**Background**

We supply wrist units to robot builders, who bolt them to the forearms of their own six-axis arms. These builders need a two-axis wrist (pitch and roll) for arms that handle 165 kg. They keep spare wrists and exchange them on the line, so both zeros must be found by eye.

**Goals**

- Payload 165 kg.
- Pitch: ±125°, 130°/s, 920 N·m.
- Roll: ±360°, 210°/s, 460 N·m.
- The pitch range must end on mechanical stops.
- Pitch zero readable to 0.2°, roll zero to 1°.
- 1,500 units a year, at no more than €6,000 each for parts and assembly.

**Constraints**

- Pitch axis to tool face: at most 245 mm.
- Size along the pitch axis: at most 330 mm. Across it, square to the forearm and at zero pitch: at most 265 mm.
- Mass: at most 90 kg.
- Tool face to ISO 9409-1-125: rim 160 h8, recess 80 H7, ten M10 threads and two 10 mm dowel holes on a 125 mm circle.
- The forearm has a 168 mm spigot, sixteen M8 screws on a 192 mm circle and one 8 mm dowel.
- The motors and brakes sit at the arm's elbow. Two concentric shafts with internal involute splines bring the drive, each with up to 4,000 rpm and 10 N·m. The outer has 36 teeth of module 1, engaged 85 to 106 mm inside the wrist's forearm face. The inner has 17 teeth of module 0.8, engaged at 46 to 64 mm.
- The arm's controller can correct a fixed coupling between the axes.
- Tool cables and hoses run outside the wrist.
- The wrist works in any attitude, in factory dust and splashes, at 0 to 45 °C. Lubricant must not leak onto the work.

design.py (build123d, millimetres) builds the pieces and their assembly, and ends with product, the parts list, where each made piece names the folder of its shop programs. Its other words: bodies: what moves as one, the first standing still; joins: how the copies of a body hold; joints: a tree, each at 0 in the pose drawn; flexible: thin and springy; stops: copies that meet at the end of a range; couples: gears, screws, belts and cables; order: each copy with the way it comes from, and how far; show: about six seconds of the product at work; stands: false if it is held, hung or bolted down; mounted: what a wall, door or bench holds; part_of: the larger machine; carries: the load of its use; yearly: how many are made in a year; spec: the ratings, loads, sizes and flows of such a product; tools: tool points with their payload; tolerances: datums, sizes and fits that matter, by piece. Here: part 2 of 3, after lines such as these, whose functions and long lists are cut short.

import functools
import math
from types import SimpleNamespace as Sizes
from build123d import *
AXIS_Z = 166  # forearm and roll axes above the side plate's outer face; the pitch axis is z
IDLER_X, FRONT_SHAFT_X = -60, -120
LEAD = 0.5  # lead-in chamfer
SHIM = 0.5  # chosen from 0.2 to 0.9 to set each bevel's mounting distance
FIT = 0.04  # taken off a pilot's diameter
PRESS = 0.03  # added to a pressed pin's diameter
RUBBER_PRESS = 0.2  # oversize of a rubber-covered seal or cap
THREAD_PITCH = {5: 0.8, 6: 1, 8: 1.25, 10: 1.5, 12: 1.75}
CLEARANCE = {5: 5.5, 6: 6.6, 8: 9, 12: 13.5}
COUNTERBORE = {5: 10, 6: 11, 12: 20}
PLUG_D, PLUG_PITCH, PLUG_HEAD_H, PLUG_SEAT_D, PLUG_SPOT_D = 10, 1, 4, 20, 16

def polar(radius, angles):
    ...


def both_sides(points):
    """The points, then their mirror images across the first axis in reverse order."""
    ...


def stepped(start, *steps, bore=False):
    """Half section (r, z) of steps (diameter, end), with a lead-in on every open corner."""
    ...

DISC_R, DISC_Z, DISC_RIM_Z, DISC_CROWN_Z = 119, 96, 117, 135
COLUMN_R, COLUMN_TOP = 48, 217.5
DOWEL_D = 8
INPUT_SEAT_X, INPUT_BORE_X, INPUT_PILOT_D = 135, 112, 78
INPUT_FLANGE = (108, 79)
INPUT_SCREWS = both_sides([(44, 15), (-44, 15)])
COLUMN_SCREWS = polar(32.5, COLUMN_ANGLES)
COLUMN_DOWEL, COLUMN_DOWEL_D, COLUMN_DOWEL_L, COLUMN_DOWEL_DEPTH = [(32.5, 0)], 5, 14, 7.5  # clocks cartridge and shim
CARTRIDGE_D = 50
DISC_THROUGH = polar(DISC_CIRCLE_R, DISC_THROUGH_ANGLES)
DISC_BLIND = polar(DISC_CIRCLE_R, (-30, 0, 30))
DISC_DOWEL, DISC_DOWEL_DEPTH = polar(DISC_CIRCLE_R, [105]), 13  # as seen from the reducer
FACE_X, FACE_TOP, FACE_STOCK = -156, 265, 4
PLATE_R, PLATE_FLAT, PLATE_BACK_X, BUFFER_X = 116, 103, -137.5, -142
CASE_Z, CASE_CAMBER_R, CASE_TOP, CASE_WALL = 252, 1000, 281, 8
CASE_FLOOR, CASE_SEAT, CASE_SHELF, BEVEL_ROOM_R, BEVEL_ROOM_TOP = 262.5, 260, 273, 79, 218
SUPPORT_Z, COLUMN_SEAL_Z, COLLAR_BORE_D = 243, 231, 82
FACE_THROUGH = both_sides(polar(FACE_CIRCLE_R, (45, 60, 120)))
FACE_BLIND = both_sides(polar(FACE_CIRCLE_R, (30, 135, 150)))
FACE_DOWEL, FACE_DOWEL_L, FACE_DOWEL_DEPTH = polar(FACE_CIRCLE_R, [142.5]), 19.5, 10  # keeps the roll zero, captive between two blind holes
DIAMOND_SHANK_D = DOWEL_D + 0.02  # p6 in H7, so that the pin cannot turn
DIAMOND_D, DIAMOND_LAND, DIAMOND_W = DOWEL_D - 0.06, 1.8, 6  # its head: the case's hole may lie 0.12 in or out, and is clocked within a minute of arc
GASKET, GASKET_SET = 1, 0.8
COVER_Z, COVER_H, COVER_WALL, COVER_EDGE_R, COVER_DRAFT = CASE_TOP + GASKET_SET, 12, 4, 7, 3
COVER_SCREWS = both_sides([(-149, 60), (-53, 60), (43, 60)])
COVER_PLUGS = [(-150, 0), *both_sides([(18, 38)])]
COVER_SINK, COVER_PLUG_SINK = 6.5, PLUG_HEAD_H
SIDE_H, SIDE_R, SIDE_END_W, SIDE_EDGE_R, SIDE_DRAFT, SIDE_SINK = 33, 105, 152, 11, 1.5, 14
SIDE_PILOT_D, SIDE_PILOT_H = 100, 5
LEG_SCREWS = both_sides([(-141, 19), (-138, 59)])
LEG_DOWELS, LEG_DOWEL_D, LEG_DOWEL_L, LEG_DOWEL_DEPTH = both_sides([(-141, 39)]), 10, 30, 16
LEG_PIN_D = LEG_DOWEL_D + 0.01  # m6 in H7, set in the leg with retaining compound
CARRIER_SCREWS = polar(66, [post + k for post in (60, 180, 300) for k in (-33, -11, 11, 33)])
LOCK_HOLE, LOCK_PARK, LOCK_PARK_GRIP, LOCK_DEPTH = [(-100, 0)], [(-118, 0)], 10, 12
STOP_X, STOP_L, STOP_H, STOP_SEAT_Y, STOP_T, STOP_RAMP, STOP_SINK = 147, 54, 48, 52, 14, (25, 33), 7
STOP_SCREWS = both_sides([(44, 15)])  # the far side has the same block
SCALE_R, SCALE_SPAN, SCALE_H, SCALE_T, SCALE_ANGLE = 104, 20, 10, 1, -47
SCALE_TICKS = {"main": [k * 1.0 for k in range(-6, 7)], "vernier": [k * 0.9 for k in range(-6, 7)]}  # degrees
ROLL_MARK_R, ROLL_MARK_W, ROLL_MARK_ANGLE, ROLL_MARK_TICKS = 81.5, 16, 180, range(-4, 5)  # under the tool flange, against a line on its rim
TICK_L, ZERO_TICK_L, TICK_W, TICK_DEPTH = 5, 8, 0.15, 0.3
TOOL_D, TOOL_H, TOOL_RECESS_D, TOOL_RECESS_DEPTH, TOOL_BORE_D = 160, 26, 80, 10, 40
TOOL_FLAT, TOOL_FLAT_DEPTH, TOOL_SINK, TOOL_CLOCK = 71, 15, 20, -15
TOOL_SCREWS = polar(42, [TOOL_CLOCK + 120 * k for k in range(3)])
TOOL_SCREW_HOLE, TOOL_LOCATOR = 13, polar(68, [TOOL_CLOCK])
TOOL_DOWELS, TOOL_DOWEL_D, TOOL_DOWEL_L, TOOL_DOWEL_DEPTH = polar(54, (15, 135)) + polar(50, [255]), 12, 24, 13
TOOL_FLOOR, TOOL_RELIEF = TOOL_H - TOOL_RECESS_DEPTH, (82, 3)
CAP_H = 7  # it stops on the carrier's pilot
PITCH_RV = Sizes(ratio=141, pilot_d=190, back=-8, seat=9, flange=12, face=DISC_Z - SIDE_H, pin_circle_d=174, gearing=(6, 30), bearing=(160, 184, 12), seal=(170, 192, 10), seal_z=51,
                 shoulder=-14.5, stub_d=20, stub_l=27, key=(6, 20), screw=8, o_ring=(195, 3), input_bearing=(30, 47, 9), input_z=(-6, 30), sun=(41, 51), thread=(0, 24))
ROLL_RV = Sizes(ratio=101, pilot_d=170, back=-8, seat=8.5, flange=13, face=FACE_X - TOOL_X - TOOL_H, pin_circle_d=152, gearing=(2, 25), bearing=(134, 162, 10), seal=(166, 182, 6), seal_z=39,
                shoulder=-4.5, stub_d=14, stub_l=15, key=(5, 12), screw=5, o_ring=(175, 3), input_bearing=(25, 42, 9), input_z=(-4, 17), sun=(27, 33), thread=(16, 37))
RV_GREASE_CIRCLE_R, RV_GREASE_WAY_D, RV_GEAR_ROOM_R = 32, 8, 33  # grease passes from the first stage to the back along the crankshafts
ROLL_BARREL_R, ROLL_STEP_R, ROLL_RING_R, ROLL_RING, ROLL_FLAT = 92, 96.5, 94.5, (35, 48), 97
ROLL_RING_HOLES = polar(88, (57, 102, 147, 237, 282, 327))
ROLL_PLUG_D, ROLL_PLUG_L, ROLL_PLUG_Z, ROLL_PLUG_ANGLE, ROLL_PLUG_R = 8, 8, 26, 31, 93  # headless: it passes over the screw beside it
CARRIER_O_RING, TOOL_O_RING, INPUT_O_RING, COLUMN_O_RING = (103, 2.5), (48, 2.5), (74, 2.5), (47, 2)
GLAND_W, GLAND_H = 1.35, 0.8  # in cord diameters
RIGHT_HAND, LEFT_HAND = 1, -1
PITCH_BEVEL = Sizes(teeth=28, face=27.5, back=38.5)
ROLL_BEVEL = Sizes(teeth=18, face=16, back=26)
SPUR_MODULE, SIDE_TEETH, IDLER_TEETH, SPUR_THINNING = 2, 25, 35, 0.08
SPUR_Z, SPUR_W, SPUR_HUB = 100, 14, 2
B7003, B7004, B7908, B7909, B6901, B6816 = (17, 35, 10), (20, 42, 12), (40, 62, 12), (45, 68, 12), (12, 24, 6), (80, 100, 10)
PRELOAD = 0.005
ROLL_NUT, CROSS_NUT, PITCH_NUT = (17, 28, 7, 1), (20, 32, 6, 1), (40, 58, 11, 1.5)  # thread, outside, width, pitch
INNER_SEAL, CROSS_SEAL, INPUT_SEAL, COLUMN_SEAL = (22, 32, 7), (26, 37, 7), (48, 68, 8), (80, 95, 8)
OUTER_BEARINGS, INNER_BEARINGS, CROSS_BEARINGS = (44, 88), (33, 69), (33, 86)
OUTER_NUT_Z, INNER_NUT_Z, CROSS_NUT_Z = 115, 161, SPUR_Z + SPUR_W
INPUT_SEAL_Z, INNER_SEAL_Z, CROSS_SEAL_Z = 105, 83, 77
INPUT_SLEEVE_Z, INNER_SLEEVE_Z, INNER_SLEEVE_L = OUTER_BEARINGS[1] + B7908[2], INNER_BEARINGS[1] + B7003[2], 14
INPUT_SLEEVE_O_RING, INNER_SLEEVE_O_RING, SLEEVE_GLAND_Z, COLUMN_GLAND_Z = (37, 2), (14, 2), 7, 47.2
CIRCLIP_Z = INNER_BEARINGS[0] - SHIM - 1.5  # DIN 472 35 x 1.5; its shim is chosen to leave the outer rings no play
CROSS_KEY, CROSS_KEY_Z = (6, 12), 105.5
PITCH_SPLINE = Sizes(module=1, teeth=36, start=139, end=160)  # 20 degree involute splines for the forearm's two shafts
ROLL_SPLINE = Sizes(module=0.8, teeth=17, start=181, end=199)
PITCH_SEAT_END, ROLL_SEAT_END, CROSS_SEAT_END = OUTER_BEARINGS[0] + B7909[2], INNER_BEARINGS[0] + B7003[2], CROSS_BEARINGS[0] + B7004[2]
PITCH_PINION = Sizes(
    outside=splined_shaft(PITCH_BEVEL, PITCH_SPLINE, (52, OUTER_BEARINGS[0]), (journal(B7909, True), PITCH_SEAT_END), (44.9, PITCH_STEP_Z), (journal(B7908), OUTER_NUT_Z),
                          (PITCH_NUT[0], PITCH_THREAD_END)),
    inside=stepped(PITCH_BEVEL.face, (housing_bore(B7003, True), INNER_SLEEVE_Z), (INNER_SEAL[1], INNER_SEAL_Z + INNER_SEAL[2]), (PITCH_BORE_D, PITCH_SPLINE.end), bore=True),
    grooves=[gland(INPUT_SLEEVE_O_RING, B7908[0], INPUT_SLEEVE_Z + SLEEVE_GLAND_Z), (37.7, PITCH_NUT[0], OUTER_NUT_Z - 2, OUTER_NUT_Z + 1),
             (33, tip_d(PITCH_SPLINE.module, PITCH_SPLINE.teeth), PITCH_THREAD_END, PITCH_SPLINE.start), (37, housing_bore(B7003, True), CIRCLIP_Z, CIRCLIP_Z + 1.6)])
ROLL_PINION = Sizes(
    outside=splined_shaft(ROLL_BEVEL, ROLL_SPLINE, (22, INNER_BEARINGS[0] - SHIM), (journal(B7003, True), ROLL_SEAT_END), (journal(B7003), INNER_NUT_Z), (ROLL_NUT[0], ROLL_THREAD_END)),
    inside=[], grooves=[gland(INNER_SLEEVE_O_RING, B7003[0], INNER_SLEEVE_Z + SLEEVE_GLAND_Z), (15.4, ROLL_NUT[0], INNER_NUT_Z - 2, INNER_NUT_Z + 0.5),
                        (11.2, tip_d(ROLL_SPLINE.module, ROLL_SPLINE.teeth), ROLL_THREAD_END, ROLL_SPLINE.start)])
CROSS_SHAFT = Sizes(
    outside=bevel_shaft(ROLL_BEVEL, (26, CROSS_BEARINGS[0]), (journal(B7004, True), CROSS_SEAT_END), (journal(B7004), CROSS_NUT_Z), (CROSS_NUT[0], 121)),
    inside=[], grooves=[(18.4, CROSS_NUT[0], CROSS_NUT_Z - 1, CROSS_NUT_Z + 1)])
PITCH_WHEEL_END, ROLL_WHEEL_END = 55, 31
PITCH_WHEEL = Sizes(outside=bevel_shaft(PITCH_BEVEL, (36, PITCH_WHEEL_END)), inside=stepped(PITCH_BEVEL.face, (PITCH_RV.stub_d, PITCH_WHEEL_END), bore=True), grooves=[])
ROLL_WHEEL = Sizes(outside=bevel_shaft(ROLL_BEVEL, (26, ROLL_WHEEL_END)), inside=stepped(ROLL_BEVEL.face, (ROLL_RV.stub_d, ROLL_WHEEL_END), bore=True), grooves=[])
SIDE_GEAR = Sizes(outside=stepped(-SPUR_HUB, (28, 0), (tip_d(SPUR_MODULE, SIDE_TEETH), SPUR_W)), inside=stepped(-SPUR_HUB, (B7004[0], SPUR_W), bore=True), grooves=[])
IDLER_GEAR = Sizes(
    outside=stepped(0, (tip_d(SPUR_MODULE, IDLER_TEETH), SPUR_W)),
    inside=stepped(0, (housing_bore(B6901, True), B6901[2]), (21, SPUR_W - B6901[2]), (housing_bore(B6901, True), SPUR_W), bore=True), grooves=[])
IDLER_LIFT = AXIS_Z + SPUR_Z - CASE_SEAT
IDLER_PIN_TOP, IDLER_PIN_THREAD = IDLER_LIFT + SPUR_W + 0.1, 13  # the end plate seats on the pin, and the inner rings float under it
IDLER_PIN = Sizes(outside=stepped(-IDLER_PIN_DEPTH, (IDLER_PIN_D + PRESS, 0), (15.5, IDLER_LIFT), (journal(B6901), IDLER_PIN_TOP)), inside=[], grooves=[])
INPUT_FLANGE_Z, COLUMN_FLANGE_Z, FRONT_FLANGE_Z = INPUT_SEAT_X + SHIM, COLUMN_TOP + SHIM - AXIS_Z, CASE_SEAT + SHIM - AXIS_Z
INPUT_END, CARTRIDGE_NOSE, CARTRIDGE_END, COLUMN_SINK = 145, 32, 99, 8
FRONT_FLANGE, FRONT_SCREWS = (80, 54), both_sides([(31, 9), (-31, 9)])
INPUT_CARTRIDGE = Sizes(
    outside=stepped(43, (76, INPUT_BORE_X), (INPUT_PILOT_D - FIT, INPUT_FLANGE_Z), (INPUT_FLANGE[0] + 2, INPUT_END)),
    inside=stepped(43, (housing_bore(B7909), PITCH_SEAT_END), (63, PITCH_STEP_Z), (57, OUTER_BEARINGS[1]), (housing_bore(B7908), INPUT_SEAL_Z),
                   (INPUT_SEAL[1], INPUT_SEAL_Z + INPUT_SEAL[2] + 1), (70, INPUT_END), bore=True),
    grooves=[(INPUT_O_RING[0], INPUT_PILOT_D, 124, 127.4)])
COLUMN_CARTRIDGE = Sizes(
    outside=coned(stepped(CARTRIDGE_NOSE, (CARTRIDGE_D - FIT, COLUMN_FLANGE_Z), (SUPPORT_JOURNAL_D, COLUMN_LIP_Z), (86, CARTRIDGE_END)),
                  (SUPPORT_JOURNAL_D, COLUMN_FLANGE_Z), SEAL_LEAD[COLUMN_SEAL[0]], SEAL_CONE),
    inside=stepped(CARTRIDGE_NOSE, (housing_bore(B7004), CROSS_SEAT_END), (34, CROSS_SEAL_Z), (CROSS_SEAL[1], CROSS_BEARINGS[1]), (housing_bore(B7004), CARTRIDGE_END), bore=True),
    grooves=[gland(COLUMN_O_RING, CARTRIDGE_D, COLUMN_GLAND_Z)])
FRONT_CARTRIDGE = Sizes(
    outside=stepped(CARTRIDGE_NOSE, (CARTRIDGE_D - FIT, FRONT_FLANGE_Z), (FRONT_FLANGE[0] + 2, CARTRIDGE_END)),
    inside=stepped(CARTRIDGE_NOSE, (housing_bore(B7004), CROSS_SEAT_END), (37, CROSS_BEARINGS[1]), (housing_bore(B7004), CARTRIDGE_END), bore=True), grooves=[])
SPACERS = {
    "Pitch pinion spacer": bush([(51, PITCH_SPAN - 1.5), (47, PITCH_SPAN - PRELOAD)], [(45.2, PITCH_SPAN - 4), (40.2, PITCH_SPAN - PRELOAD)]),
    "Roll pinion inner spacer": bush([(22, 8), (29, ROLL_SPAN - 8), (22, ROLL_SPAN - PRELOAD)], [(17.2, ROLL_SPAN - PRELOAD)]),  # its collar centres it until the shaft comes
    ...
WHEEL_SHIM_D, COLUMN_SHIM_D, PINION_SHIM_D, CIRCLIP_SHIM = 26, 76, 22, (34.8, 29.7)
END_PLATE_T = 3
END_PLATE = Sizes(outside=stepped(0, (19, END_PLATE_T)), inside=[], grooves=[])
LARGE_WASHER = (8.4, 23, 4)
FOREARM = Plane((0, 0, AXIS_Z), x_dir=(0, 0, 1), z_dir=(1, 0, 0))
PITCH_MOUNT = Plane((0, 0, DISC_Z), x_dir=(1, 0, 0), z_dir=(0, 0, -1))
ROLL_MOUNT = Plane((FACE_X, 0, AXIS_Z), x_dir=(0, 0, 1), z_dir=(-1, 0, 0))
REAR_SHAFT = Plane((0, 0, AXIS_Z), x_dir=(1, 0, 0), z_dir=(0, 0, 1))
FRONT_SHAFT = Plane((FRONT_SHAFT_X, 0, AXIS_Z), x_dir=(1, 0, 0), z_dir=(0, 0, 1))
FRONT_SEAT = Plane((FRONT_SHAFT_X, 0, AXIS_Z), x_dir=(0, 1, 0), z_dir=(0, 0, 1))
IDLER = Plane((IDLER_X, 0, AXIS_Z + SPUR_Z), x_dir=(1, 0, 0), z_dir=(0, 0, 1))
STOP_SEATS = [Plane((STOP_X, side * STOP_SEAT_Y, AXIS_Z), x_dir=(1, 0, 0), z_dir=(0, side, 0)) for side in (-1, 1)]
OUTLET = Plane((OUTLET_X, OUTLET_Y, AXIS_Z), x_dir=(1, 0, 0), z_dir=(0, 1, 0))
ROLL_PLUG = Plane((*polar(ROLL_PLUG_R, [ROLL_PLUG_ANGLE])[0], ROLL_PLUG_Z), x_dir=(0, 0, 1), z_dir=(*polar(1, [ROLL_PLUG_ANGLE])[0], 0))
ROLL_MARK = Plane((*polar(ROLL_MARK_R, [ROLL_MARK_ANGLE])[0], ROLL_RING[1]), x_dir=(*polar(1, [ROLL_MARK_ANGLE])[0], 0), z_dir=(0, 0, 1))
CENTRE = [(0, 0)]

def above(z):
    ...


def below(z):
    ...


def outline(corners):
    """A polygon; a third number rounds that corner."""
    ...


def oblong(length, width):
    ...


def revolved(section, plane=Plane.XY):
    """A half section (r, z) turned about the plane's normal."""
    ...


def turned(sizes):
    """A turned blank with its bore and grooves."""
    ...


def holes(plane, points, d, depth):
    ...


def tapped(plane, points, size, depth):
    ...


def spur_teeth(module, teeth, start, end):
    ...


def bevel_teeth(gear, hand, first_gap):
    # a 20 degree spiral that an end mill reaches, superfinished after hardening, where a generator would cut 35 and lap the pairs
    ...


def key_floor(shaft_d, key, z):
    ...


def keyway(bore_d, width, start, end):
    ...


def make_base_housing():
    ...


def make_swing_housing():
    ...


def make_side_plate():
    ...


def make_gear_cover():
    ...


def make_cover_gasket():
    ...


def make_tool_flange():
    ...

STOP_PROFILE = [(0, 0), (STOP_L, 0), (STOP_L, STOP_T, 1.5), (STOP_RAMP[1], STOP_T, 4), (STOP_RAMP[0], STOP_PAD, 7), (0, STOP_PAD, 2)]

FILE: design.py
def make_stop_block():
    with BuildPart() as block:
        extrude(Plane.XZ * outline(STOP_PROFILE), STOP_H / 2, both=True)
        holes(above(STOP_T), STOP_SCREWS, CLEARANCE[5], STOP_T)
        holes(above(STOP_T), STOP_SCREWS, COUNTERBORE[5], STOP_SINK)
    return block.part


def scale_plate(ticks):
    """A strip rolled to the reducer's barrel; the ticks start at its edge z = 0."""
    with BuildPart() as strip:
        section = outline([(SCALE_R, 0), (SCALE_R + SCALE_T, 0), (SCALE_R + SCALE_T, SCALE_H), (SCALE_R, SCALE_H)])
        revolve(Plane.XZ.rotated((0, 0, -SCALE_SPAN / 2)) * section, Axis.Z, SCALE_SPAN)
        for angle in ticks:
            with Locations(Rot(0, 0, angle) * Pos(SCALE_R + SCALE_T, 0, 0)):
                Box(2 * TICK_DEPTH, TICK_W, 2 * (TICK_L if angle else ZERO_TICK_L), mode=Mode.SUBTRACT)
    return strip.part


def make_zero_scale():
    return scale_plate(SCALE_TICKS["main"])


def make_zero_vernier():
    return scale_plate(SCALE_TICKS["vernier"])


def roll_ticks():
    """Place across the plate, and length."""
    return [(ROLL_MARK_R * math.tan(math.radians(angle)), TICK_L if angle else ZERO_TICK_L) for angle in ROLL_MARK_TICKS]


def make_roll_zero_scale():
    with BuildPart() as plate:
        Box(SCALE_H, ROLL_MARK_W, SCALE_T, align=(Align.MIN, Align.CENTER, Align.MIN))
        for y, length in roll_ticks():
            with Locations((0, y, SCALE_T)):
                Box(2 * length, TICK_W, 2 * TICK_DEPTH, mode=Mode.SUBTRACT)
    return plate.part


# ---------------------------------------------------------------- gear trains
def make_pitch_pinion():
    with BuildPart() as pinion:
        add(turned(PITCH_PINION))
        bevel_teeth(PITCH_BEVEL, LEFT_HAND, 0)
        spur_teeth(**vars(PITCH_SPLINE))
    return pinion.part


def make_pitch_wheel():
    with BuildPart() as wheel:
        add(turned(PITCH_WHEEL))
        bevel_teeth(PITCH_BEVEL, RIGHT_HAND, 0.5)
        keyway(PITCH_RV.stub_d, PITCH_RV.key[0], PITCH_BEVEL.face, PITCH_WHEEL_END)
    return wheel.part


def make_roll_pinion():
    with BuildPart() as pinion:
        add(turned(ROLL_PINION))
        bevel_teeth(ROLL_BEVEL, LEFT_HAND, 0.5)
        spur_teeth(**vars(ROLL_SPLINE))
    return pinion.part


def make_cross_shaft():
    with BuildPart() as shaft:
        add(turned(CROSS_SHAFT))
        bevel_teeth(ROLL_BEVEL, RIGHT_HAND, 0)
        extrude(key_floor(B7004[0], CROSS_KEY, CROSS_KEY_Z) * oblong(*reversed(CROSS_KEY)), CROSS_KEY[0], mode=Mode.SUBTRACT)
    return shaft.part


def make_roll_wheel():
    with BuildPart() as wheel:
        add(turned(ROLL_WHEEL))
        bevel_teeth(ROLL_BEVEL, LEFT_HAND, 0.5)
        keyway(ROLL_RV.stub_d, ROLL_RV.key[0], ROLL_BEVEL.face, ROLL_WHEEL_END)
    return wheel.part


def make_side_gear():
    with BuildPart() as gear:
        add(turned(SIDE_GEAR))
        spur_teeth(SPUR_MODULE, SIDE_TEETH, 0, SPUR_W)
        keyway(B7004[0], CROSS_KEY[0], -SPUR_HUB, SPUR_W)
    return gear.part


def make_idler_gear():
    with BuildPart() as gear:
        add(turned(IDLER_GEAR))
        spur_teeth(SPUR_MODULE, IDLER_TEETH, 0, SPUR_W)
    return gear.part


def make_idler_pin():
    with BuildPart() as pin:
        add(turned(IDLER_PIN))
        tapped(above(IDLER_PIN_TOP), CENTRE, 5, IDLER_PIN_THREAD)
    return pin.part


def make_end_plate():
    with BuildPart() as plate:
        add(turned(END_PLATE))
        holes(above(END_PLATE_T), CENTRE, CLEARANCE[5], END_PLATE_T)
    return plate.part


def make_input_cartridge():
    with BuildPart() as cartridge:
        add(turned(INPUT_CARTRIDGE))
        extrude(oblong(*INPUT_FLANGE), INPUT_END, mode=Mode.INTERSECT)
        holes(above(INPUT_END), INPUT_SCREWS, CLEARANCE[6], INPUT_END - INPUT_FLANGE_Z)
    return cartridge.part


def make_column_cartridge():
    with BuildPart() as cartridge:
        add(turned(COLUMN_CARTRIDGE))
        holes(above(CARTRIDGE_END), COLUMN_SCREWS, CLEARANCE[6], CARTRIDGE_END - COLUMN_FLANGE_Z)
        holes(above(CARTRIDGE_END), COLUMN_SCREWS, COUNTERBORE[6], COLUMN_SINK)
        holes(below(COLUMN_FLANGE_Z), COLUMN_DOWEL, COLUMN_DOWEL_D, COLUMN_DOWEL_DEPTH)
    return cartridge.part


def make_front_cartridge():
    with BuildPart() as cartridge:
        add(turned(FRONT_CARTRIDGE))
        extrude(oblong(*FRONT_FLANGE), CARTRIDGE_END, mode=Mode.INTERSECT)
        holes(above(CARTRIDGE_END), FRONT_SCREWS, CLEARANCE[5], CARTRIDGE_END - FRONT_FLANGE_Z)
    return cartridge.part


def make_pitch_pinion_spacer():
    return turned(SPACERS["Pitch pinion spacer"])


def make_roll_pinion_inner_spacer():
    return turned(SPACERS["Roll pinion inner spacer"])


def make_roll_pinion_outer_spacer():
    return turned(SPACERS["Roll pinion outer spacer"])


def make_roll_pinion_rear_spacer():
    return turned(SPACERS["Roll pinion rear spacer"])


def make_cross_shaft_spacer():
    return turned(SPACERS["Cross shaft spacer"])


def make_input_seal_sleeve():
    return turned(SPACERS["Input seal sleeve"])


def make_inner_seal_sleeve():
    return turned(SPACERS["Inner seal sleeve"])


def shim(size, pilot_d, screws=(), screw=None):
    """size: a diameter, or the length and width of an oblong."""
    with BuildPart() as leaf:
        with BuildSketch():
            SlotOverall(*size) if isinstance(size, tuple) else Circle(size / 2)
            Circle(pilot_d / 2 + 0.15, mode=Mode.SUBTRACT)
        extrude(amount=SHIM)
        if screws:
            holes(above(SHIM), screws, CLEARANCE[screw], SHIM)
    return leaf.part


def make_input_shim():
    return shim((INPUT_FLANGE[0], INPUT_FLANGE[1] + 1), INPUT_PILOT_D, INPUT_SCREWS, 6)


def make_column_shim():
    with BuildPart() as leaf:
        add(shim(COLUMN_SHIM_D, CARTRIDGE_D, COLUMN_SCREWS, 6))
        holes(above(SHIM), COLUMN_DOWEL, COLUMN_DOWEL_D + 0.3, SHIM)
    return leaf.part


def make_front_shim():
    return shim(FRONT_FLANGE, CARTRIDGE_D, FRONT_SCREWS, 5)


def make_roll_pinion_shim():
    return shim(PINION_SHIM_D, B7003[0])


def make_circlip_shim():
    return shim(*CIRCLIP_SHIM)


def make_pitch_wheel_shim():
    return shim(WHEEL_SHIM_D, PITCH_RV.stub_d)


def make_roll_wheel_shim():
    return shim(WHEEL_SHIM_D, ROLL_RV.stub_d)


# ---------------------------------------------------------------- bought cycloidal reducers
def main_bearings(rv):
    return rv.gearing[0] - rv.bearing[2], rv.gearing[1]


def face_groove(plane, bore, cord):
    inner, outer = bore / 2, bore / 2 + GLAND_W * cord
    add(revolved([(inner, 0), (outer, 0), (outer, -GLAND_H * cord), (inner, -GLAND_H * cord)], plane), mode=Mode.SUBTRACT)


def ring_case(rv, outside, relief=()):
    """The case with its pilot, pin ring, and bearing and seal seats."""
    (start, end), ring_r = rv.gearing, rv.pin_circle_d / 2 + 2
    pilot_r, bearing_r, seal_r = (rv.pilot_d - FIT) / 2, rv.bearing[1] / 2, rv.seal[1] / 2
    with BuildPart() as case:
        add(revolved([(pilot_r - 1, rv.back), (pilot_r, rv.back + 1), (pilot_r, 0), *outside, (seal_r, outside[-1][1]), (seal_r, rv.seal_z), *(relief or [(bearing_r, rv.seal_z)]),
                      (bearing_r, end), (ring_r, end), (ring_r, start), (bearing_r, start), (bearing_r, rv.back)]))
        face_groove(below(0), *rv.o_ring)
    return case.part


def make_pitch_reducer_case():
    rv = PITCH_RV
    with BuildPart() as case:
        add(ring_case(rv, [(DISC_R, 0), (DISC_R, rv.flange - 1), (DISC_R - 1, rv.flange), (SCALE_R, rv.flange), (SCALE_R, rv.face - 1)]))
        holes(above(rv.flange), DISC_THROUGH + DISC_BLIND, CLEARANCE[8], rv.flange)
        holes(above(rv.flange), DISC_DOWEL, DOWEL_D, rv.flange)
        tapped(above(rv.face - 1), LOCK_HOLE, 5, LOCK_DEPTH)
    return case.part


def make_roll_reducer_case():
    # drawn as one with the ring that holds its seal
    rv, (start, end), mouth_r = ROLL_RV, ROLL_RING, TOOL_D / 2 + 1
    relief_r, relief_z = rv.seal[0] / 2 + 1, rv.gearing[1] + rv.bearing[2]
    with BuildPart() as case:
        add(ring_case(rv, [(PLATE_R, 0), (PLATE_R, rv.flange - 1), (PLATE_R - 1, rv.flange), (ROLL_STEP_R, rv.flange), (ROLL_STEP_R, rv.flange + 1), (ROLL_BARREL_R, rv.flange + 1),
                           (ROLL_BARREL_R, start), (ROLL_RING_R, start), (ROLL_RING_R, end, 2), (mouth_r, end), (mouth_r, end - 2)],
                      [(relief_r, rv.seal_z), (relief_r, relief_z), (rv.bearing[1] / 2, relief_z)]))
        Box(2 * ROLL_FLAT, 2 * PLATE_FLAT, 4 * end, mode=Mode.INTERSECT)
        holes(above(rv.flange), FACE_THROUGH + FACE_BLIND, CLEARANCE[8], rv.flange)
        holes(above(FACE_DOWEL_DEPTH), FACE_DOWEL, DOWEL_D, FACE_DOWEL_DEPTH)
        holes(above(end), ROLL_RING_HOLES, 2.5, 2)
        holes(ROLL_PLUG, CENTRE, ROLL_PLUG_D, ROLL_PLUG_L + 2)
        holes(ROLL_PLUG, CENTRE, 6, ROLL_PLUG_R - rv.pin_circle_d / 2)
    return case.part


def carrier(rv, rim, pilot_d, pilot_h, screws, first_crank):
    # the output, drawn as one with its three crankshafts and two lobed discs
    (start, end), journal_r, pilot_r, top = rv.gearing, rv.bearing[0] / 2, (pilot_d - FIT) / 2, rv.face + pilot_h
    seat_r, seats, room = rv.input_bearing[1] / 2, (rv.input_z[0], rv.input_z[1] + rv.input_bearing[2]), (rv.sun[0], rv.sun[1] + 1)
    with BuildPart() as body:
        add(revolved([(seat_r - 2, rv.back), (journal_r, rv.back), (journal_r, start), (journal_r + 3, start), (journal_r + 3, end), (journal_r, end), (journal_r, end + rv.bearing[2]),
                      *rim, (pilot_r, rv.face), (pilot_r, top - LEAD), (pilot_r - LEAD, top), (RV_GREASE_WAY_D / 2, top), (RV_GREASE_WAY_D / 2, room[1]),
                      (RV_GEAR_ROOM_R, room[1]), (RV_GEAR_ROOM_R, room[0]), (seat_r - 2, room[0]), (seat_r - 2, seats[1]), (seat_r, seats[1]), (seat_r, seats[0]), (seat_r - 2, seats[0])]))
        holes(above(room[1]), polar(RV_GREASE_CIRCLE_R, [first_crank + 120 * k for k in range(3)]), RV_GREASE_WAY_D, room[1] - rv.back)
        holes(above(rv.face), screws, 12, rv.thread[1])
    return body.part


def make_pitch_reducer_carrier():
    rv = PITCH_RV
    with BuildPart() as body:
        add(carrier(rv, [(rv.seal[0] / 2, rv.gearing[1] + rv.bearing[2]), (rv.seal[0] / 2, rv.face)], SIDE_PILOT_D, SIDE_PILOT_H, CARRIER_SCREWS, 0))
        face_groove(above(rv.face), *CARRIER_O_RING)
    return body.part


def make_roll_reducer_carrier():
    """Its seal runs on a skirt round the tool flange; the threads start deep, to give the screws a long grip."""
    rv = ROLL_RV
    shoulder_r, shoulder, track_r, skirt_r, lip = rv.bearing[0] / 2 + 4, rv.gearing[1] + rv.bearing[2], rv.seal[0] / 2, TOOL_D / 2 + 0.3, rv.seal_z + rv.seal[2]
    with BuildPart() as body:
        add(carrier(rv, [(shoulder_r, shoulder), (shoulder_r, shoulder + 0.5), (track_r, shoulder + 0.5), (track_r, lip), (skirt_r, lip), (skirt_r, rv.face)],
                    TOOL_BORE_D, TOOL_FLOOR - CAP_H, TOOL_SCREWS, TOOL_CLOCK + 60))
        holes(above(rv.face), TOOL_SCREWS, TOOL_SCREW_HOLE, rv.thread[0])
        holes(above(rv.face), TOOL_DOWELS, TOOL_DOWEL_D, TOOL_DOWEL_L / 2)
        face_groove(above(rv.face), *TOOL_O_RING)
    return body.part


def stub_key(rv):
    return key_floor(rv.stub_d, rv.key, rv.shoulder - SHIM - (rv.stub_l - SHIM) / 2)


def make_reducer_input(rv):
    end, (bore, _, width) = rv.shoulder - rv.stub_l, rv.input_bearing
    with BuildPart() as shaft:
        add(revolved([(0, end), *stepped(end, (rv.stub_d - FIT / 2, rv.shoulder), (bore, rv.input_z[0] + width), (bore + 5, rv.input_z[1]), (bore, rv.sun[1])), (0, rv.sun[1])]))
        extrude(stub_key(rv) * oblong(*reversed(rv.key)), rv.key[0], mode=Mode.SUBTRACT)
        holes(below(end), CENTRE, rv.screw, 3 * rv.screw)
    return shaft.part


# ---------------------------------------------------------------- standard parts
def hex_socket(z, across, depth):
    with BuildSketch(above(z)) as sketch:
        RegularPolygon(across / 2, 6, major_radius=False)
    extrude(sketch.sketch, -depth, mode=Mode.SUBTRACT)


@functools.cache
def make_screw(d, length):
    head_d, key = {5: (8.5, 4), 6: (10, 5), 8: (13, 6), 12: (18, 10)}[d]
    with BuildPart() as screw:
        add(revolved([(0, -length), (d / 2 - 0.6, -length), (d / 2, 0.6 - length), (d / 2, 0), (head_d / 2, 0), (head_d / 2, 0.9 * d), (head_d / 2 - 0.1 * d, d), (0, d)]))
        hex_socket(d, key, 0.55 * d)
    return screw.part


def make_plug():
    with BuildPart() as plug:
        add(revolved([(0, -8), *stepped(-8, (PLUG_D, 0), (14, PLUG_HEAD_H)), (0, PLUG_HEAD_H)]))
        hex_socket(PLUG_HEAD_H, 5, 5)
    return plug.part


def make_taper_plug():
    with BuildPart() as plug:
        add(revolved([(0, -ROLL_PLUG_L), *stepped(-ROLL_PLUG_L, (ROLL_PLUG_D, 0)), (0, 0)]))
        hex_socket(0, 4, 4)
    return plug.part


def make_dowel(d, length):
    with BuildPart() as pin:
        Cylinder(d / 2, length, align=(Align.CENTER, Align.CENTER, Align.MIN))
        chamfer(pin.edges().filter_by(GeomType.CIRCLE), 0.1 * d)
    return pin.part


def make_spring_pin(d, length):
    """ISO 8752, as it sits in its hole; free, it is 0.6 larger."""
    wall = {8: 1.5, 12: 2.5}[d]
    with BuildPart() as pin:
        add(make_dowel(d + PRESS, length))
        holes(above(length), CENTRE, d - 2 * wall, length)
        Box(d, d / 10, length, align=(Align.MIN, Align.CENTER, Align.MIN), mode=Mode.SUBTRACT)
    return pin.part


def make_diamond_pin():
    """A round shank, and a head that bears on two lands, at +Y and -Y."""
    land = math.sqrt(DIAMOND_D ** 2 - DIAMOND_LAND ** 2) / 2
    with BuildPart() as pin:
        add(make_dowel(DIAMOND_D, FACE_DOWEL_L))
        extrude(outline(both_sides([(-DIAMOND_W / 2, 0), (-DIAMOND_LAND / 2, land), (DIAMOND_LAND / 2, land), (DIAMOND_W / 2, 0)])), FACE_DOWEL_L, mode=Mode.INTERSECT)
        add(revolved([(0, 0), *stepped(0, (DIAMOND_SHANK_D, FACE_DOWEL_DEPTH)), (0, FACE_DOWEL_DEPTH)]))
    return pin.part


def make_washer(bore, outside, thickness):
    return revolved([(bore / 2, 0), (outside / 2, 0), (outside / 2, thickness), (bore / 2, thickness)])


def ball_track(bore, outside, width, play=0):
    with BuildPart() as track:
        with Locations((0, 0, width / 2)):
            Torus((bore + outside) / 4, 0.14 * (outside - bore) + play)
    return track.part


@functools.cache
def make_inner_ring(bore, outside, width):
    with BuildPart() as ring:
        add(make_washer(bore, bore + 0.32 * (outside - bore), width))
        add(ball_track(bore, outside, width, 0.02), mode=Mode.SUBTRACT)
    return ring.part


@functools.cache
def make_outer_ring(bore, outside, width, angular=False):
    """An angular-contact ring has its broad face on z = 0."""
    # drawn as one with the balls and cage, which stand back from both faces
    cage, land = (bore + 0.32 * (outside - bore)) / 2 + 0.05, (outside - 0.32 * (outside - bore)) / 2
    mouth = (outside - 0.2 * (outside - bore)) / 2 if angular else land
    with BuildPart() as ring:
        add(revolved([(cage, 0.3), (land, 0.3), (land, 0), (outside / 2, 0), (outside / 2, width), (mouth, width), (mouth, width - 0.3), (cage, width - 0.3)]))
        add(ball_track(bore, outside, width))
    return ring.part


def make_lock_nut(d, outside, width, pitch):
    with BuildPart() as nut:
        add(revolved([(d / 2, 0), (outside / 2 - 3, 0), (outside / 2, 1.5), (outside / 2, width), (d / 2, width)]))
        with PolarLocations(outside / 2, 4):
            Box(4, 4 if d < 30 else 6, 2 * width, mode=Mode.SUBTRACT)
    return nut.part


def make_lip_seal(shaft, outside, width, dust_lip=False):
    """The open side looks toward z = 0."""
    r, rim = shaft / 2, (outside + RUBBER_PRESS) / 2
    back = [(r - 0.2, width), (r - 0.2, width - 0.4), (r + 1, width - 1.5)] if dust_lip else [(r + 1, width)]
    return revolved([(rim, 0), (rim, width), *back, (r + 1, width / 2), (r - 0.5, 2), (r - 0.5, 1.5), (r + 0.8, 0.5), (r + 2.8, 0.5), (r + 2.8, width - 2), (rim - 2, width - 2), (rim - 2, 0)])


def make_o_ring(bore, cord):
    with BuildPart() as ring:
        Torus((bore + cord) / 2, cord / 2)
    return ring.part


def make_key(width, length):
    with BuildPart() as key:
        extrude(oblong(length, width), width)
    return key.part


def make_circlip():
    with BuildPart() as clip:
        with BuildSketch():
            Circle(18.5)
            with Locations((0.7, 0)):
                Circle(15.8, mode=Mode.SUBTRACT)
            with Locations((18, 0)):
                Rectangle(10, 9, mode=Mode.SUBTRACT)
        extrude(amount=1.5)
    return clip.part


def make_centre_cap():
    r = (TOOL_BORE_D + RUBBER_PRESS) / 2
    return revolved([(r - 2, 0), (r, 0), (r, CAP_H, 0.8), (0, CAP_H), (0, CAP_H - 2), (r - 2, CAP_H - 2)])


# ---------------------------------------------------------------- assembly
def at(plane, z=0, point=(0, 0), flip=False):
    return plane.location * Location((*point, z), (180 * flip, 0, 0))


def radial(plane, z, point):
    """With +X pointing away from the plane's axis."""
    return at(plane, z, point) * Rot(Z=math.degrees(math.atan2(point[1], point[0])))


def back_to_back(plane, starts, bearing):
    return at(plane, starts[0] + bearing[2], flip=True), at(plane, starts[1])


def preloaded(plane, starts):
    return at(plane, starts[0]), at(plane, starts[1] - PRELOAD)


if __name__ == "__main__":
    plug, stop_block, leg_dowel, end_plate = make_plug(), make_stop_block(), make_dowel(LEG_PIN_D, LEG_DOWEL_L), make_end_plate()
    cross_shaft, cross_spacer, side_gear = make_cross_shaft(), make_cross_shaft_spacer(), make_side_gear()
    cross_key, cross_nut, tool_dowel = make_key(*CROSS_KEY), make_lock_nut(*CROSS_NUT), make_spring_pin(TOOL_DOWEL_D, TOOL_DOWEL_L)
    shafts = (REAR_SHAFT, FRONT_SHAFT)
    pitch_apex, roll_apex = DISC_Z - AXIS_Z, FACE_X - FRONT_SHAFT_X
    assembly = Compound(children=[
        Location() * make_base_housing(),  # Base housing-1
        Location() * make_swing_housing(),  # Swing housing-1

        Location() * make_side_plate(),  # Side plate-1
        Location((0, 0, CASE_TOP - (GASKET - GASKET_SET) / 2)) * make_cover_gasket(),  # Cover gasket-1
        Location((0, 0, COVER_Z)) * make_gear_cover(),  # Gear cover-1
        *[Location((*p, COVER_Z + COVER_H - COVER_SINK)) * make_screw(6, 16) for p in COVER_SCREWS],  # Cover screw
        *[Location((*p, COVER_Z + COVER_H - COVER_PLUG_SINK)) * plug for p in COVER_PLUGS],  # Grease plug
        at(below(SIDE_SINK)) * plug,  # Grease plug-4
        at(ROLL_MOUNT) * at(ROLL_PLUG) * make_taper_plug(),  # Taper plug-1
        at(OUTLET) * plug,  # Grease plug-5
        *[at(below(SIDE_SINK), 0, p) * make_screw(12, 40) for p in CARRIER_SCREWS + LEG_SCREWS],  # Side plate screw
        at(below(SIDE_SINK), 0, LOCK_PARK[0]) * make_screw(5, 30),  # Lock screw-1
        *[Location((*p, SIDE_H + LEG_DOWEL_DEPTH - LEG_DOWEL_L)) * leg_dowel for p in LEG_DOWELS],  # Leg dowel
        *[at(plane) * stop_block for plane in STOP_SEATS],  # Stop block
        *[at(plane, STOP_T - STOP_SINK, p) * make_screw(5, 16) for plane in STOP_SEATS for p in STOP_SCREWS],  # Stop screw
        Location((0, 0, SIDE_H + 1), (0, 0, SCALE_ANGLE)) * make_zero_scale(),  # Zero scale-1
        Location((0, 0, SIDE_H), (180, 0, -SCALE_ANGLE)) * make_zero_vernier(),  # Zero vernier-1

        at(FOREARM) * make_input_cartridge(),  # Input cartridge-1
        at(FOREARM, INPUT_SEAT_X) * make_input_shim(),  # Input shim-1
        at(FOREARM, sum(INPUT_CARTRIDGE.grooves[0][2:]) / 2) * make_o_ring(*INPUT_O_RING),  # Input O-ring-1
        *[at(FOREARM, INPUT_END, p) * make_screw(6, 20) for p in INPUT_SCREWS],  # Input screw
        at(FOREARM) * make_pitch_pinion(),  # Pitch pinion-1
        at(FOREARM, OUTER_BEARINGS[0]) * make_inner_ring(*B7909),  # Pitch input bearing inner-1
        at(FOREARM, PITCH_SEAT_END, flip=True) * make_outer_ring(*B7909, True),  # Pitch input bearing outer-1
        at(FOREARM, PITCH_SEAT_END) * make_pitch_pinion_spacer(),  # Pitch pinion spacer-1
        at(FOREARM, OUTER_BEARINGS[1] - PRELOAD) * make_inner_ring(*B7908),  # Pitch rear bearing inner-1
        at(FOREARM, OUTER_BEARINGS[1]) * make_outer_ring(*B7908, True),  # Pitch rear bearing outer-1
        at(FOREARM, INPUT_SLEEVE_Z - PRELOAD) * make_input_seal_sleeve(),  # Input seal sleeve-1
        at(FOREARM, INPUT_SLEEVE_Z + SLEEVE_GLAND_Z) * make_o_ring(*INPUT_SLEEVE_O_RING),  # Input sleeve O-ring-1
        at(FOREARM, OUTER_NUT_Z - PRELOAD) * make_lock_nut(*PITCH_NUT),  # Pitch pinion nut-1
        at(FOREARM, INPUT_SEAL_Z) * make_lip_seal(*INPUT_SEAL),  # Input seal-1
        at(FOREARM) * make_roll_pinion(),  # Roll pinion-1
        at(FOREARM, INNER_BEARINGS[0] - SHIM) * make_roll_pinion_shim(),  # Roll pinion shim-1
        *[place * make_inner_ring(*B7003) for place in preloaded(FOREARM, INNER_BEARINGS)],  # Roll input bearing inner
        *[place * make_outer_ring(*B7003, True) for place in back_to_back(FOREARM, INNER_BEARINGS, B7003)],  # Roll input bearing outer
        at(FOREARM, ROLL_SEAT_END) * make_roll_pinion_inner_spacer(),  # Roll pinion inner spacer-1
        at(FOREARM, ROLL_SEAT_END) * make_roll_pinion_outer_spacer(),  # Roll pinion outer spacer-1
        at(FOREARM, INNER_BEARINGS[0] - SHIM) * make_circlip_shim(),  # Circlip shim-1
        at(FOREARM, CIRCLIP_Z) * make_circlip(),  # Circlip-1
        at(FOREARM, INNER_SLEEVE_Z - PRELOAD) * make_inner_seal_sleeve(),  # Inner seal sleeve-1
        at(FOREARM, INNER_SLEEVE_Z + SLEEVE_GLAND_Z) * make_o_ring(*INNER_SLEEVE_O_RING),  # Inner sleeve O-ring-1
        at(FOREARM, INNER_SLEEVE_Z + INNER_SLEEVE_L - PRELOAD) * make_roll_pinion_rear_spacer(),  # Roll pinion rear spacer-1
        at(FOREARM, INNER_NUT_Z - PRELOAD) * make_lock_nut(*ROLL_NUT),  # Roll pinion nut-1
        at(FOREARM, INNER_SEAL_Z) * make_lip_seal(*INNER_SEAL),  # Inner seal-1

        at(PITCH_MOUNT) * make_pitch_reducer_case(),  # Pitch reducer case-1
        at(PITCH_MOUNT) * make_pitch_reducer_carrier(),  # Pitch reducer carrier-1
        at(PITCH_MOUNT) * make_reducer_input(PITCH_RV),  # Pitch reducer input-1
        *[at(PITCH_MOUNT, z) * make_inner_ring(*PITCH_RV.bearing) for z in main_bearings(PITCH_RV)],  # Pitch reducer bearing inner
        *[place * make_outer_ring(*PITCH_RV.bearing, True) for place in back_to_back(PITCH_MOUNT, main_bearings(PITCH_RV), PITCH_RV.bearing)],  # Pitch reducer bearing outer
        *[at(PITCH_MOUNT, z) * make_inner_ring(*PITCH_RV.input_bearing) for z in PITCH_RV.input_z],  # Pitch reducer input bearing inner
        *[at(PITCH_MOUNT, z) * make_outer_ring(*PITCH_RV.input_bearing) for z in PITCH_RV.input_z],  # Pitch reducer input bearing outer
        at(PITCH_MOUNT, PITCH_RV.seal_z) * make_lip_seal(*PITCH_RV.seal),  # Pitch reducer seal-1
        at(PITCH_MOUNT, GLAND_H / 2 * PITCH_RV.o_ring[1]) * make_o_ring(*PITCH_RV.o_ring),  # Pitch O-ring-1
        at(PITCH_MOUNT, PITCH_RV.face - GLAND_H / 2 * CARRIER_O_RING[1]) * make_o_ring(*CARRIER_O_RING),  # Side plate O-ring-1
        at(PITCH_MOUNT, -DISC_DOWEL_DEPTH, DISC_DOWEL[0]) * make_spring_pin(DOWEL_D, 24),  # Disc dowel-1
        *[at(PITCH_MOUNT, PITCH_RV.flange, p) * make_screw(8, 25) for p in DISC_THROUGH + DISC_BLIND],  # Pitch reducer screw
        at(PITCH_MOUNT, pitch_apex + PITCH_WHEEL_END) * make_pitch_wheel_shim(),  # Pitch wheel shim-1
        at(PITCH_MOUNT) * at(stub_key(PITCH_RV)) * make_key(*PITCH_RV.key),  # Pitch wheel key-1
        at(PITCH_MOUNT, pitch_apex) * make_pitch_wheel(),  # Pitch wheel-1
        at(PITCH_MOUNT, pitch_apex + PITCH_BEVEL.face, flip=True) * make_washer(*LARGE_WASHER),  # Large washer-1
        at(PITCH_MOUNT, pitch_apex + PITCH_BEVEL.face - LARGE_WASHER[2], flip=True) * make_screw(8, 20),  # Pitch wheel screw-1

        at(REAR_SHAFT) * make_column_cartridge(),  # Column cartridge-1
        Location((0, 0, COLUMN_TOP)) * make_column_shim(),  # Column shim-1
        at(REAR_SHAFT, COLUMN_GLAND_Z) * make_o_ring(*COLUMN_O_RING),  # Column O-ring-1
        at(REAR_SHAFT, COLUMN_FLANGE_Z + COLUMN_DOWEL_DEPTH - COLUMN_DOWEL_L, COLUMN_DOWEL[0]) * make_dowel(COLUMN_DOWEL_D, COLUMN_DOWEL_L),  # Column dowel-1
        at(REAR_SHAFT, CROSS_SEAL_Z) * make_lip_seal(*CROSS_SEAL),  # Cross shaft seal-1
        *[at(REAR_SHAFT, CARTRIDGE_END - COLUMN_SINK, p) * make_screw(6, 50) for p in COLUMN_SCREWS],  # Column screw
        Location((0, 0, SUPPORT_Z)) * make_inner_ring(*B6816),  # Support bearing inner-1
        Location((0, 0, SUPPORT_Z)) * make_outer_ring(*B6816),  # Support bearing outer-1
        at(below(COLUMN_SEAL_Z + COLUMN_SEAL[2])) * make_lip_seal(*COLUMN_SEAL, True),  # Column seal-1
        at(FRONT_SEAT) * make_front_cartridge(),  # Front cartridge-1
        at(FRONT_SEAT, CASE_SEAT - AXIS_Z) * make_front_shim(),  # Front shim-1
        *[at(FRONT_SEAT, CARTRIDGE_END, p) * make_screw(5, 12) for p in FRONT_SCREWS],  # Front cartridge screw
        *[at(plane) * cross_shaft for plane in shafts],  # Cross shaft
        *[place * make_inner_ring(*B7004) for plane in shafts for place in preloaded(plane, CROSS_BEARINGS)],  # Cross shaft bearing inner
        *[place * make_outer_ring(*B7004, True) for plane in shafts for place in back_to_back(plane, CROSS_BEARINGS, B7004)],  # Cross shaft bearing outer
        *[at(plane, CROSS_SEAT_END) * cross_spacer for plane in shafts],  # Cross shaft spacer
        *[at(plane) * at(key_floor(B7004[0], CROSS_KEY, CROSS_KEY_Z)) * cross_key for plane in shafts],  # Side gear key
        *[at(plane, SPUR_Z - PRELOAD) * side_gear for plane in shafts],  # Side gear
        *[at(plane, CROSS_NUT_Z - PRELOAD) * cross_nut for plane in shafts],  # Cross shaft nut
        at(IDLER, -IDLER_LIFT) * make_idler_pin(),  # Idler pin-1
        at(IDLER) * make_idler_gear(),  # Idler gear-1
        *[at(IDLER, z) * make_inner_ring(*B6901) for z in (0, SPUR_W - B6901[2])],  # Idler bearing inner
        *[at(IDLER, z) * make_outer_ring(*B6901) for z in (0, SPUR_W - B6901[2])],  # Idler bearing outer
        at(IDLER, IDLER_PIN_TOP - IDLER_LIFT) * end_plate,  # End plate-1
        at(IDLER, IDLER_PIN_TOP - IDLER_LIFT + END_PLATE_T) * make_screw(5, 12),  # End screw-1

        at(ROLL_MOUNT) * make_roll_reducer_case(),  # Roll reducer case-1
        at(ROLL_MOUNT) * make_roll_reducer_carrier(),  # Roll reducer carrier-1
        at(ROLL_MOUNT) * make_reducer_input(ROLL_RV),  # Roll reducer input-1
        *[at(ROLL_MOUNT, z) * make_inner_ring(*ROLL_RV.bearing) for z in main_bearings(ROLL_RV)],  # Roll reducer bearing inner
        *[place * make_outer_ring(*ROLL_RV.bearing, True) for place in back_to_back(ROLL_MOUNT, main_bearings(ROLL_RV), ROLL_RV.bearing)],  # Roll reducer bearing outer
        *[at(ROLL_MOUNT, z) * make_inner_ring(*ROLL_RV.input_bearing) for z in ROLL_RV.input_z],  # Roll reducer input bearing inner
        *[at(ROLL_MOUNT, z) * make_outer_ring(*ROLL_RV.input_bearing) for z in ROLL_RV.input_z],  # Roll reducer input bearing outer
        at(ROLL_MOUNT, ROLL_RV.seal_z) * make_lip_seal(*ROLL_RV.seal),  # Roll reducer seal-1
        at(ROLL_MOUNT, GLAND_H / 2 * ROLL_RV.o_ring[1]) * make_o_ring(*ROLL_RV.o_ring),  # Roll O-ring-1
        radial(ROLL_MOUNT, -FACE_DOWEL_DEPTH, FACE_DOWEL[0]) * make_diamond_pin(),  # Roll case dowel-1
        at(ROLL_MOUNT) * at(ROLL_MARK) * make_roll_zero_scale(),  # Roll zero scale-1
        *[at(ROLL_MOUNT, ROLL_RV.flange, p) * make_screw(8, 25) for p in FACE_THROUGH + FACE_BLIND],  # Roll reducer screw
        at(ROLL_MOUNT, roll_apex + ROLL_WHEEL_END) * make_roll_wheel_shim(),  # Roll wheel shim-1
        at(ROLL_MOUNT) * at(stub_key(ROLL_RV)) * make_key(*ROLL_RV.key),  # Roll wheel key-1
        at(ROLL_MOUNT, roll_apex) * make_roll_wheel(),  # Roll wheel-1
        at(ROLL_MOUNT, roll_apex + ROLL_BEVEL.face, flip=True) * end_plate,  # End plate-2
        at(ROLL_MOUNT, roll_apex + ROLL_BEVEL.face - END_PLATE_T, flip=True) * make_screw(5, 12),  # End screw-2
        *[radial(ROLL_MOUNT, ROLL_RV.face - TOOL_DOWEL_L / 2, p) * tool_dowel for p in TOOL_DOWELS],  # Tool flange dowel
        at(ROLL_MOUNT, ROLL_RV.face - GLAND_H / 2 * TOOL_O_RING[1]) * make_o_ring(*TOOL_O_RING),  # Tool flange O-ring-1
        at(ROLL_MOUNT, ROLL_RV.face) * make_tool_flange(),  # Tool flange-1
        *[at(ROLL_MOUNT, ROLL_RV.face + TOOL_H - TOOL_SINK, p) * make_screw(12, 40) for p in TOOL_SCREWS],  # Tool flange screw
        at(ROLL_MOUNT, ROLL_RV.face + TOOL_FLOOR - CAP_H) * make_centre_cap(),  # Centre cap-1
    ])


# ---------------------------------------------------------------- product
UP, DOWN, BACK, FRONT = [0, 0, 1], [0, 0, -1], [1, 0, 0], [-1, 0, 0]
WRIST_CENTRE, FRONT_APEX = [0, 0, AXIS_Z], [FRONT_SHAFT_X, 0, AXIS_Z]
YELLOW, BLACK, GEAR_STEEL, BEARING_STEEL = "#f5cd0c paint", "blackened steel", "case-hardening steel 16MnCr5", "bearing steel 100Cr6"


def copies(piece, count):
    return [f"{piece}-{k + 1}" for k in range(count)]


def made(names, material, finish, **more):
    return {name: {"folder": name.lower().replace(" ", "_"), "material": material, "finish": finish, **more} for name in names.split(", ")}


def thread(male, d, pitch, plane, points, depth):
    return [{"male": male, "d": d, "pitch": pitch, "from": list(plane.from_local_coords((*p, 0))), "to": list(plane.from_local_coords((*p, -depth)))} for p in points]


def nut_thread(male, nut, start=0):
    return thread(male, nut[0], nut[3], above(start + nut[2]), CENTRE, nut[2])


def bearing(name, kind, sizes, grams):
    bought = "{} {}x{}x{}".format(kind, *sizes)
    return {f"{name} {ring}": {"bought": bought, "finish": "steel", "material": BEARING_STEEL, "grams": round(grams * share)} for ring, share in (("inner", 0.35), ("outer", 0.65))}


def lip_seal(sizes, grams, rubber="NBR", kind=""):
    return {"bought": "rubber-covered radial shaft lip seal {}x{}x{}".format(*sizes) + kind, "finish": "black rubber", "material": f"rubber {rubber}", "grams": grams}


def steel(bought, grams, threads=(), finish="steel"):
    return {"bought": bought, "finish": finish, "material": "steel", "grams": grams, "threads": list(threads)}


def o_ring(sizes):
    return {"bought": "ORING {}x{}".format(*sizes), "material": "rubber NBR"}


def reducer_pieces(name, rv, rating, grams, screws, case_threads=()):
    unit = f"two-stage cycloidal RV reducer {rv.ratio}:1, {rating} N m, with supported input and preloaded angular-contact output"
    threads = {"case": case_threads, "carrier": thread(False, 12, THREAD_PITCH[12], above(rv.face - rv.thread[0]), screws, rv.thread[1] - rv.thread[0]),
               "input": thread(False, rv.screw, THREAD_PITCH[rv.screw], below(rv.shoulder - rv.stub_l), CENTRE, 3 * rv.screw)}
    pieces = {f"{name} reducer {part}": steel(unit, g, threads.get(part, ()), BLACK if part == "case" else "steel") for part, g in zip(REDUCER_PARTS, grams)}
    pieces[f"{name} reducer seal"].update(finish="black rubber", material="rubber NBR")
    return pieces


REDUCER_PARTS = {"case": 1, "carrier": 1, "input": 1, "bearing inner": 2, "bearing outer": 2, "input bearing inner": 2, "input bearing outer": 2, "seal": 1}


def reducer_copies(name, *parts):
    return [copy for part in parts or REDUCER_PARTS for copy in copies(f"{name} reducer {part}", REDUCER_PARTS[part])]


def hinge(name, on, place, axis, **more):
    return {"name": name, "type": "hinge", "on": on, "moves": name, "at": list(place), "axis": list(axis), **more}


def couple(follows, drive, ratio, follower, driver, **more):
    return {"follows": follows, "drive": drive, "ratio": ratio, "between": [follower, driver], **more}


def put(names, way, travel):
    return {"put": [names] if isinstance(names, str) else names, "from": list(way), "travel": travel}


def rings(name, k):
    return [f"{name} inner-{k}", f"{name} outer-{k}"]


def cross_shaft_group(k):
    return {"group": f"cross shaft {k}", "steps": [{"put": [f"Cross shaft-{k}"]}, put(rings("Cross shaft bearing", 2 * k - 1), UP, 100)]}


def cross_shaft_steps(k):
    return [put(f"@cross shaft {k}", DOWN, 100), put(f"Cross shaft spacer-{k}", UP, 90),
            put(rings("Cross shaft bearing", 2 * k), UP, 50), put(f"Side gear key-{k}", BACK, 50), put(f"Side gear-{k}", UP, 40), put(f"Cross shaft nut-{k}", UP, 20)]


# The wrist is sold without motors, brakes, encoders, boards or cables: they sit at the host arm's elbow, and reach it by two splined shafts.
product = {
    "name": "Industrial robot wrist unit, 165 kg class",
    "yearly": 1500,
    "part_of": "six-axis industrial robot arm",
    "stands": False,
    "mounted": ["Base housing-1"],
    "pieces": {
        **made("Base housing, Swing housing, Side plate", "ductile iron", YELLOW),
        **made("Gear cover", "aluminium A356", YELLOW),
        **made("Cover gasket", "rubber NBR", "black rubber"),
        **made("Tool flange, Stop block", "steel C45", BLACK),
        **made("Zero scale, Zero vernier, Roll zero scale", "aluminium 5052-H32", "aluminium"),
        **made("Pitch pinion", GEAR_STEEL, "steel", threads=nut_thread(True, PITCH_NUT, OUTER_NUT_Z + 1)),
        **made("Roll pinion", GEAR_STEEL, "steel", threads=nut_thread(True, ROLL_NUT, INNER_NUT_Z + 0.5)),
        **made("Cross shaft", GEAR_STEEL, "steel", threads=nut_thread(True, CROSS_NUT, CROSS_NUT_Z + 1)),
        **made("Pitch wheel, Roll wheel, Side gear, Idler gear", GEAR_STEEL, "steel"),
        **made("Input cartridge, Column cartridge, Front cartridge, Idler pin, End plate", "steel C45", "steel"),
        **made("Pitch pinion spacer, Roll pinion inner spacer, Roll pinion outer spacer, Roll pinion rear spacer", "steel C45", "steel"),
        **made("Cross shaft spacer, Input seal sleeve, Inner seal sleeve", BEARING_STEEL, "steel"),
        **made("Input shim, Roll pinion shim, Circlip shim, Column shim, Front shim, Pitch wheel shim, Roll wheel shim", "steel DC01", "steel"),
        **reducer_pieces("Pitch", PITCH_RV, 1078, (4700, 11000, 470, 170, 380, 17, 32, 70), CARRIER_SCREWS,
                         thread(False, 5, THREAD_PITCH[5], above(PITCH_RV.face - 1), LOCK_HOLE, LOCK_DEPTH)),
        **reducer_pieces("Roll", ROLL_RV, 784, (3420, 4900, 180, 130, 320, 15, 27, 35), TOOL_SCREWS, thread(False, ROLL_PLUG_D, PLUG_PITCH, ROLL_PLUG, CENTRE, ROLL_PLUG_L + 2)),
        **bearing("Pitch input bearing", "open angular-contact ball bearing 7909 AC", B7909, 130),
        **bearing("Pitch rear bearing", "open angular-contact ball bearing 7908 AC", B7908, 110),
        **bearing("Roll input bearing", "open angular-contact ball bearing 7003 AC", B7003, 40),
        **bearing("Cross shaft bearing", "open angular-contact ball bearing 7004 AC", B7004, 68),
        **bearing("Support bearing", "open ball bearing 6816", B6816, 150),
        **bearing("Idler bearing", "open ball bearing 6901 C3", B6901, 11),
        "Pitch pinion nut": steel("self-locking slotted bearing nut FU08 M40x1.5", 90, nut_thread(False, PITCH_NUT)),
        "Roll pinion nut": steel("self-locking slotted bearing nut FU03 M17x1", 17, nut_thread(False, ROLL_NUT)),
        "Cross shaft nut": steel("slotted bearing nut KM4 M20x1", 19, nut_thread(False, CROSS_NUT)),
        "Input seal": lip_seal(INPUT_SEAL, 22, "FKM"),  # 7.7 m/s in grease
        "Inner seal": lip_seal(INNER_SEAL, 6, "FKM"),  # 7.6 m/s with the two pinions turning opposite ways
        "Cross shaft seal": lip_seal(CROSS_SEAL, 7),
        "Column seal": lip_seal(COLUMN_SEAL, 22, kind=" with dust lip"),
        "Input sleeve O-ring": o_ring(INPUT_SLEEVE_O_RING),
        "Inner sleeve O-ring": o_ring(INNER_SLEEVE_O_RING),
        "Input O-ring": o_ring(INPUT_O_RING),
        "Column O-ring": o_ring(COLUMN_O_RING),
        "Pitch O-ring": o_ring(PITCH_RV.o_ring),
        "Roll O-ring": o_ring(ROLL_RV.o_ring),
        "Side plate O-ring": o_ring(CARRIER_O_RING),
        "Tool flange O-ring": o_ring(TOOL_O_RING),
        "Centre cap": {"bought": "rubber-covered sealing cap 40x7", "finish": "black rubber", "material": "rubber NBR", "grams": 12},
        "Grease plug": steel("screw plug VSTI M10x1 ED with captive NBR seal", 7, thread(True, PLUG_D, PLUG_PITCH, Plane.XY, CENTRE, 8), BLACK),
        "Taper plug": steel("taper screw plug DIN 906 M8x1 with thread sealant", 2, thread(True, ROLL_PLUG_D, PLUG_PITCH, Plane.XY, CENTRE, ROLL_PLUG_L), BLACK),
        "Circlip": {**steel("circlip DIN 472 35x1.5", 3, finish=BLACK), "material": "spring steel", "flexible": True},
        "Side gear key": steel("parallel key DIN 6885 A 6x6x12", 3),
        "Pitch wheel key": steel("parallel key DIN 6885 A 6x6x20", 5),
        "Roll wheel key": steel("parallel key DIN 6885 A 5x5x12", 3),
        "Large washer": steel("hardened thick washer DIN 6340 8.4", 11),
        "Leg dowel": steel("hardened dowel pin ISO 8734 A 10m6x30", 18),
        "Disc dowel": steel("slotted pin ISO 8752 8x24", 6),
        "Column dowel": {"bought": "ISO2338 5x14"},
        "Roll case dowel": steel("hardened diamond locating pin, shank 8p6x10, head 7.94x9.5", 6),
        "Tool flange dowel": steel("slotted pin ISO 8752 12x24", 13),
        **{f"{name} screw": {"bought": f"ISO4762 {size} 12.9", "finish": BLACK} for name, size in {
            "Cover": "M6x16", "Side plate": "M12x40", "Lock": "M5x30", "Stop": "M5x16", "Input": "M6x20", "Pitch reducer": "M8x25", "Roll reducer": "M8x25",
            "Pitch wheel": "M8x20", "Column": "M6x50", "Front cartridge": "M5x12", "End": "M5x12", "Tool flange": "M12x40"}.items()},
    },
    "bodies": {
        "base": ["Base housing-1"],
        "fork": ["Swing housing-1", "Side plate-1", "Cover gasket-1", "Gear cover-1", *copies("Cover screw", 6), *copies("Grease plug", 4), "Taper plug-1",
                 *copies("Side plate screw", len(CARRIER_SCREWS + LEG_SCREWS)), *copies("Leg dowel", 2), "Lock screw-1", "Zero vernier-1",
                 *reducer_copies("Pitch", "carrier", "bearing inner", "input bearing outer"), "Side plate O-ring-1", "Support bearing outer-1",
                 "Column seal-1", "Front cartridge-1", "Front shim-1", *copies("Front cartridge screw", 4), "Cross shaft bearing outer-3", "Cross shaft bearing outer-4",
                 "Idler pin-1", *copies("Idler bearing inner", 2), "End plate-1", "End screw-1",
                 *reducer_copies("Roll", "case", "bearing outer", "seal"), "Roll O-ring-1", "Roll case dowel-1", "Roll zero scale-1", *copies("Roll reducer screw", 12)],
        "tool": [*reducer_copies("Roll", "carrier", "bearing inner", "input bearing outer"), "Tool flange-1", "Tool flange O-ring-1", *copies("Tool flange dowel", 3),
                 *copies("Tool flange screw", 3), "Centre cap-1"],
        "pitch input": ["Pitch pinion-1", "Pitch input bearing inner-1", "Pitch pinion spacer-1", "Pitch rear bearing inner-1", "Input seal sleeve-1", "Input sleeve O-ring-1",
                        "Pitch pinion nut-1", *copies("Roll input bearing outer", 2), "Roll pinion outer spacer-1", "Circlip shim-1", "Circlip-1", "Inner seal-1"],
        "pitch wheel": [*reducer_copies("Pitch", "input", "input bearing inner"), "Pitch wheel-1", "Pitch wheel shim-1", "Pitch wheel key-1", "Large washer-1", "Pitch wheel screw-1"],
        "roll input": ["Roll pinion-1", "Roll pinion shim-1", *copies("Roll input bearing inner", 2), "Roll pinion inner spacer-1", "Inner seal sleeve-1", "Inner sleeve O-ring-1",
                       "Roll pinion rear spacer-1", "Roll pinion nut-1"],
        **{body: [f"Cross shaft-{k}", f"Cross shaft bearing inner-{2 * k - 1}", f"Cross shaft bearing inner-{2 * k}", f"Cross shaft spacer-{k}", f"Side gear key-{k}", f"Side gear-{k}",
                  f"Cross shaft nut-{k}"] for k, body in ((1, "rear shaft"), (2, "front shaft"))},
        "idler": ["Idler gear-1", *copies("Idler bearing outer", 2)],
        "roll wheel": [*reducer_copies("Roll", "input", "input bearing inner"), "Roll wheel-1", "Roll wheel shim-1", "Roll wheel key-1", "End plate-2", "End screw-2"],
    },
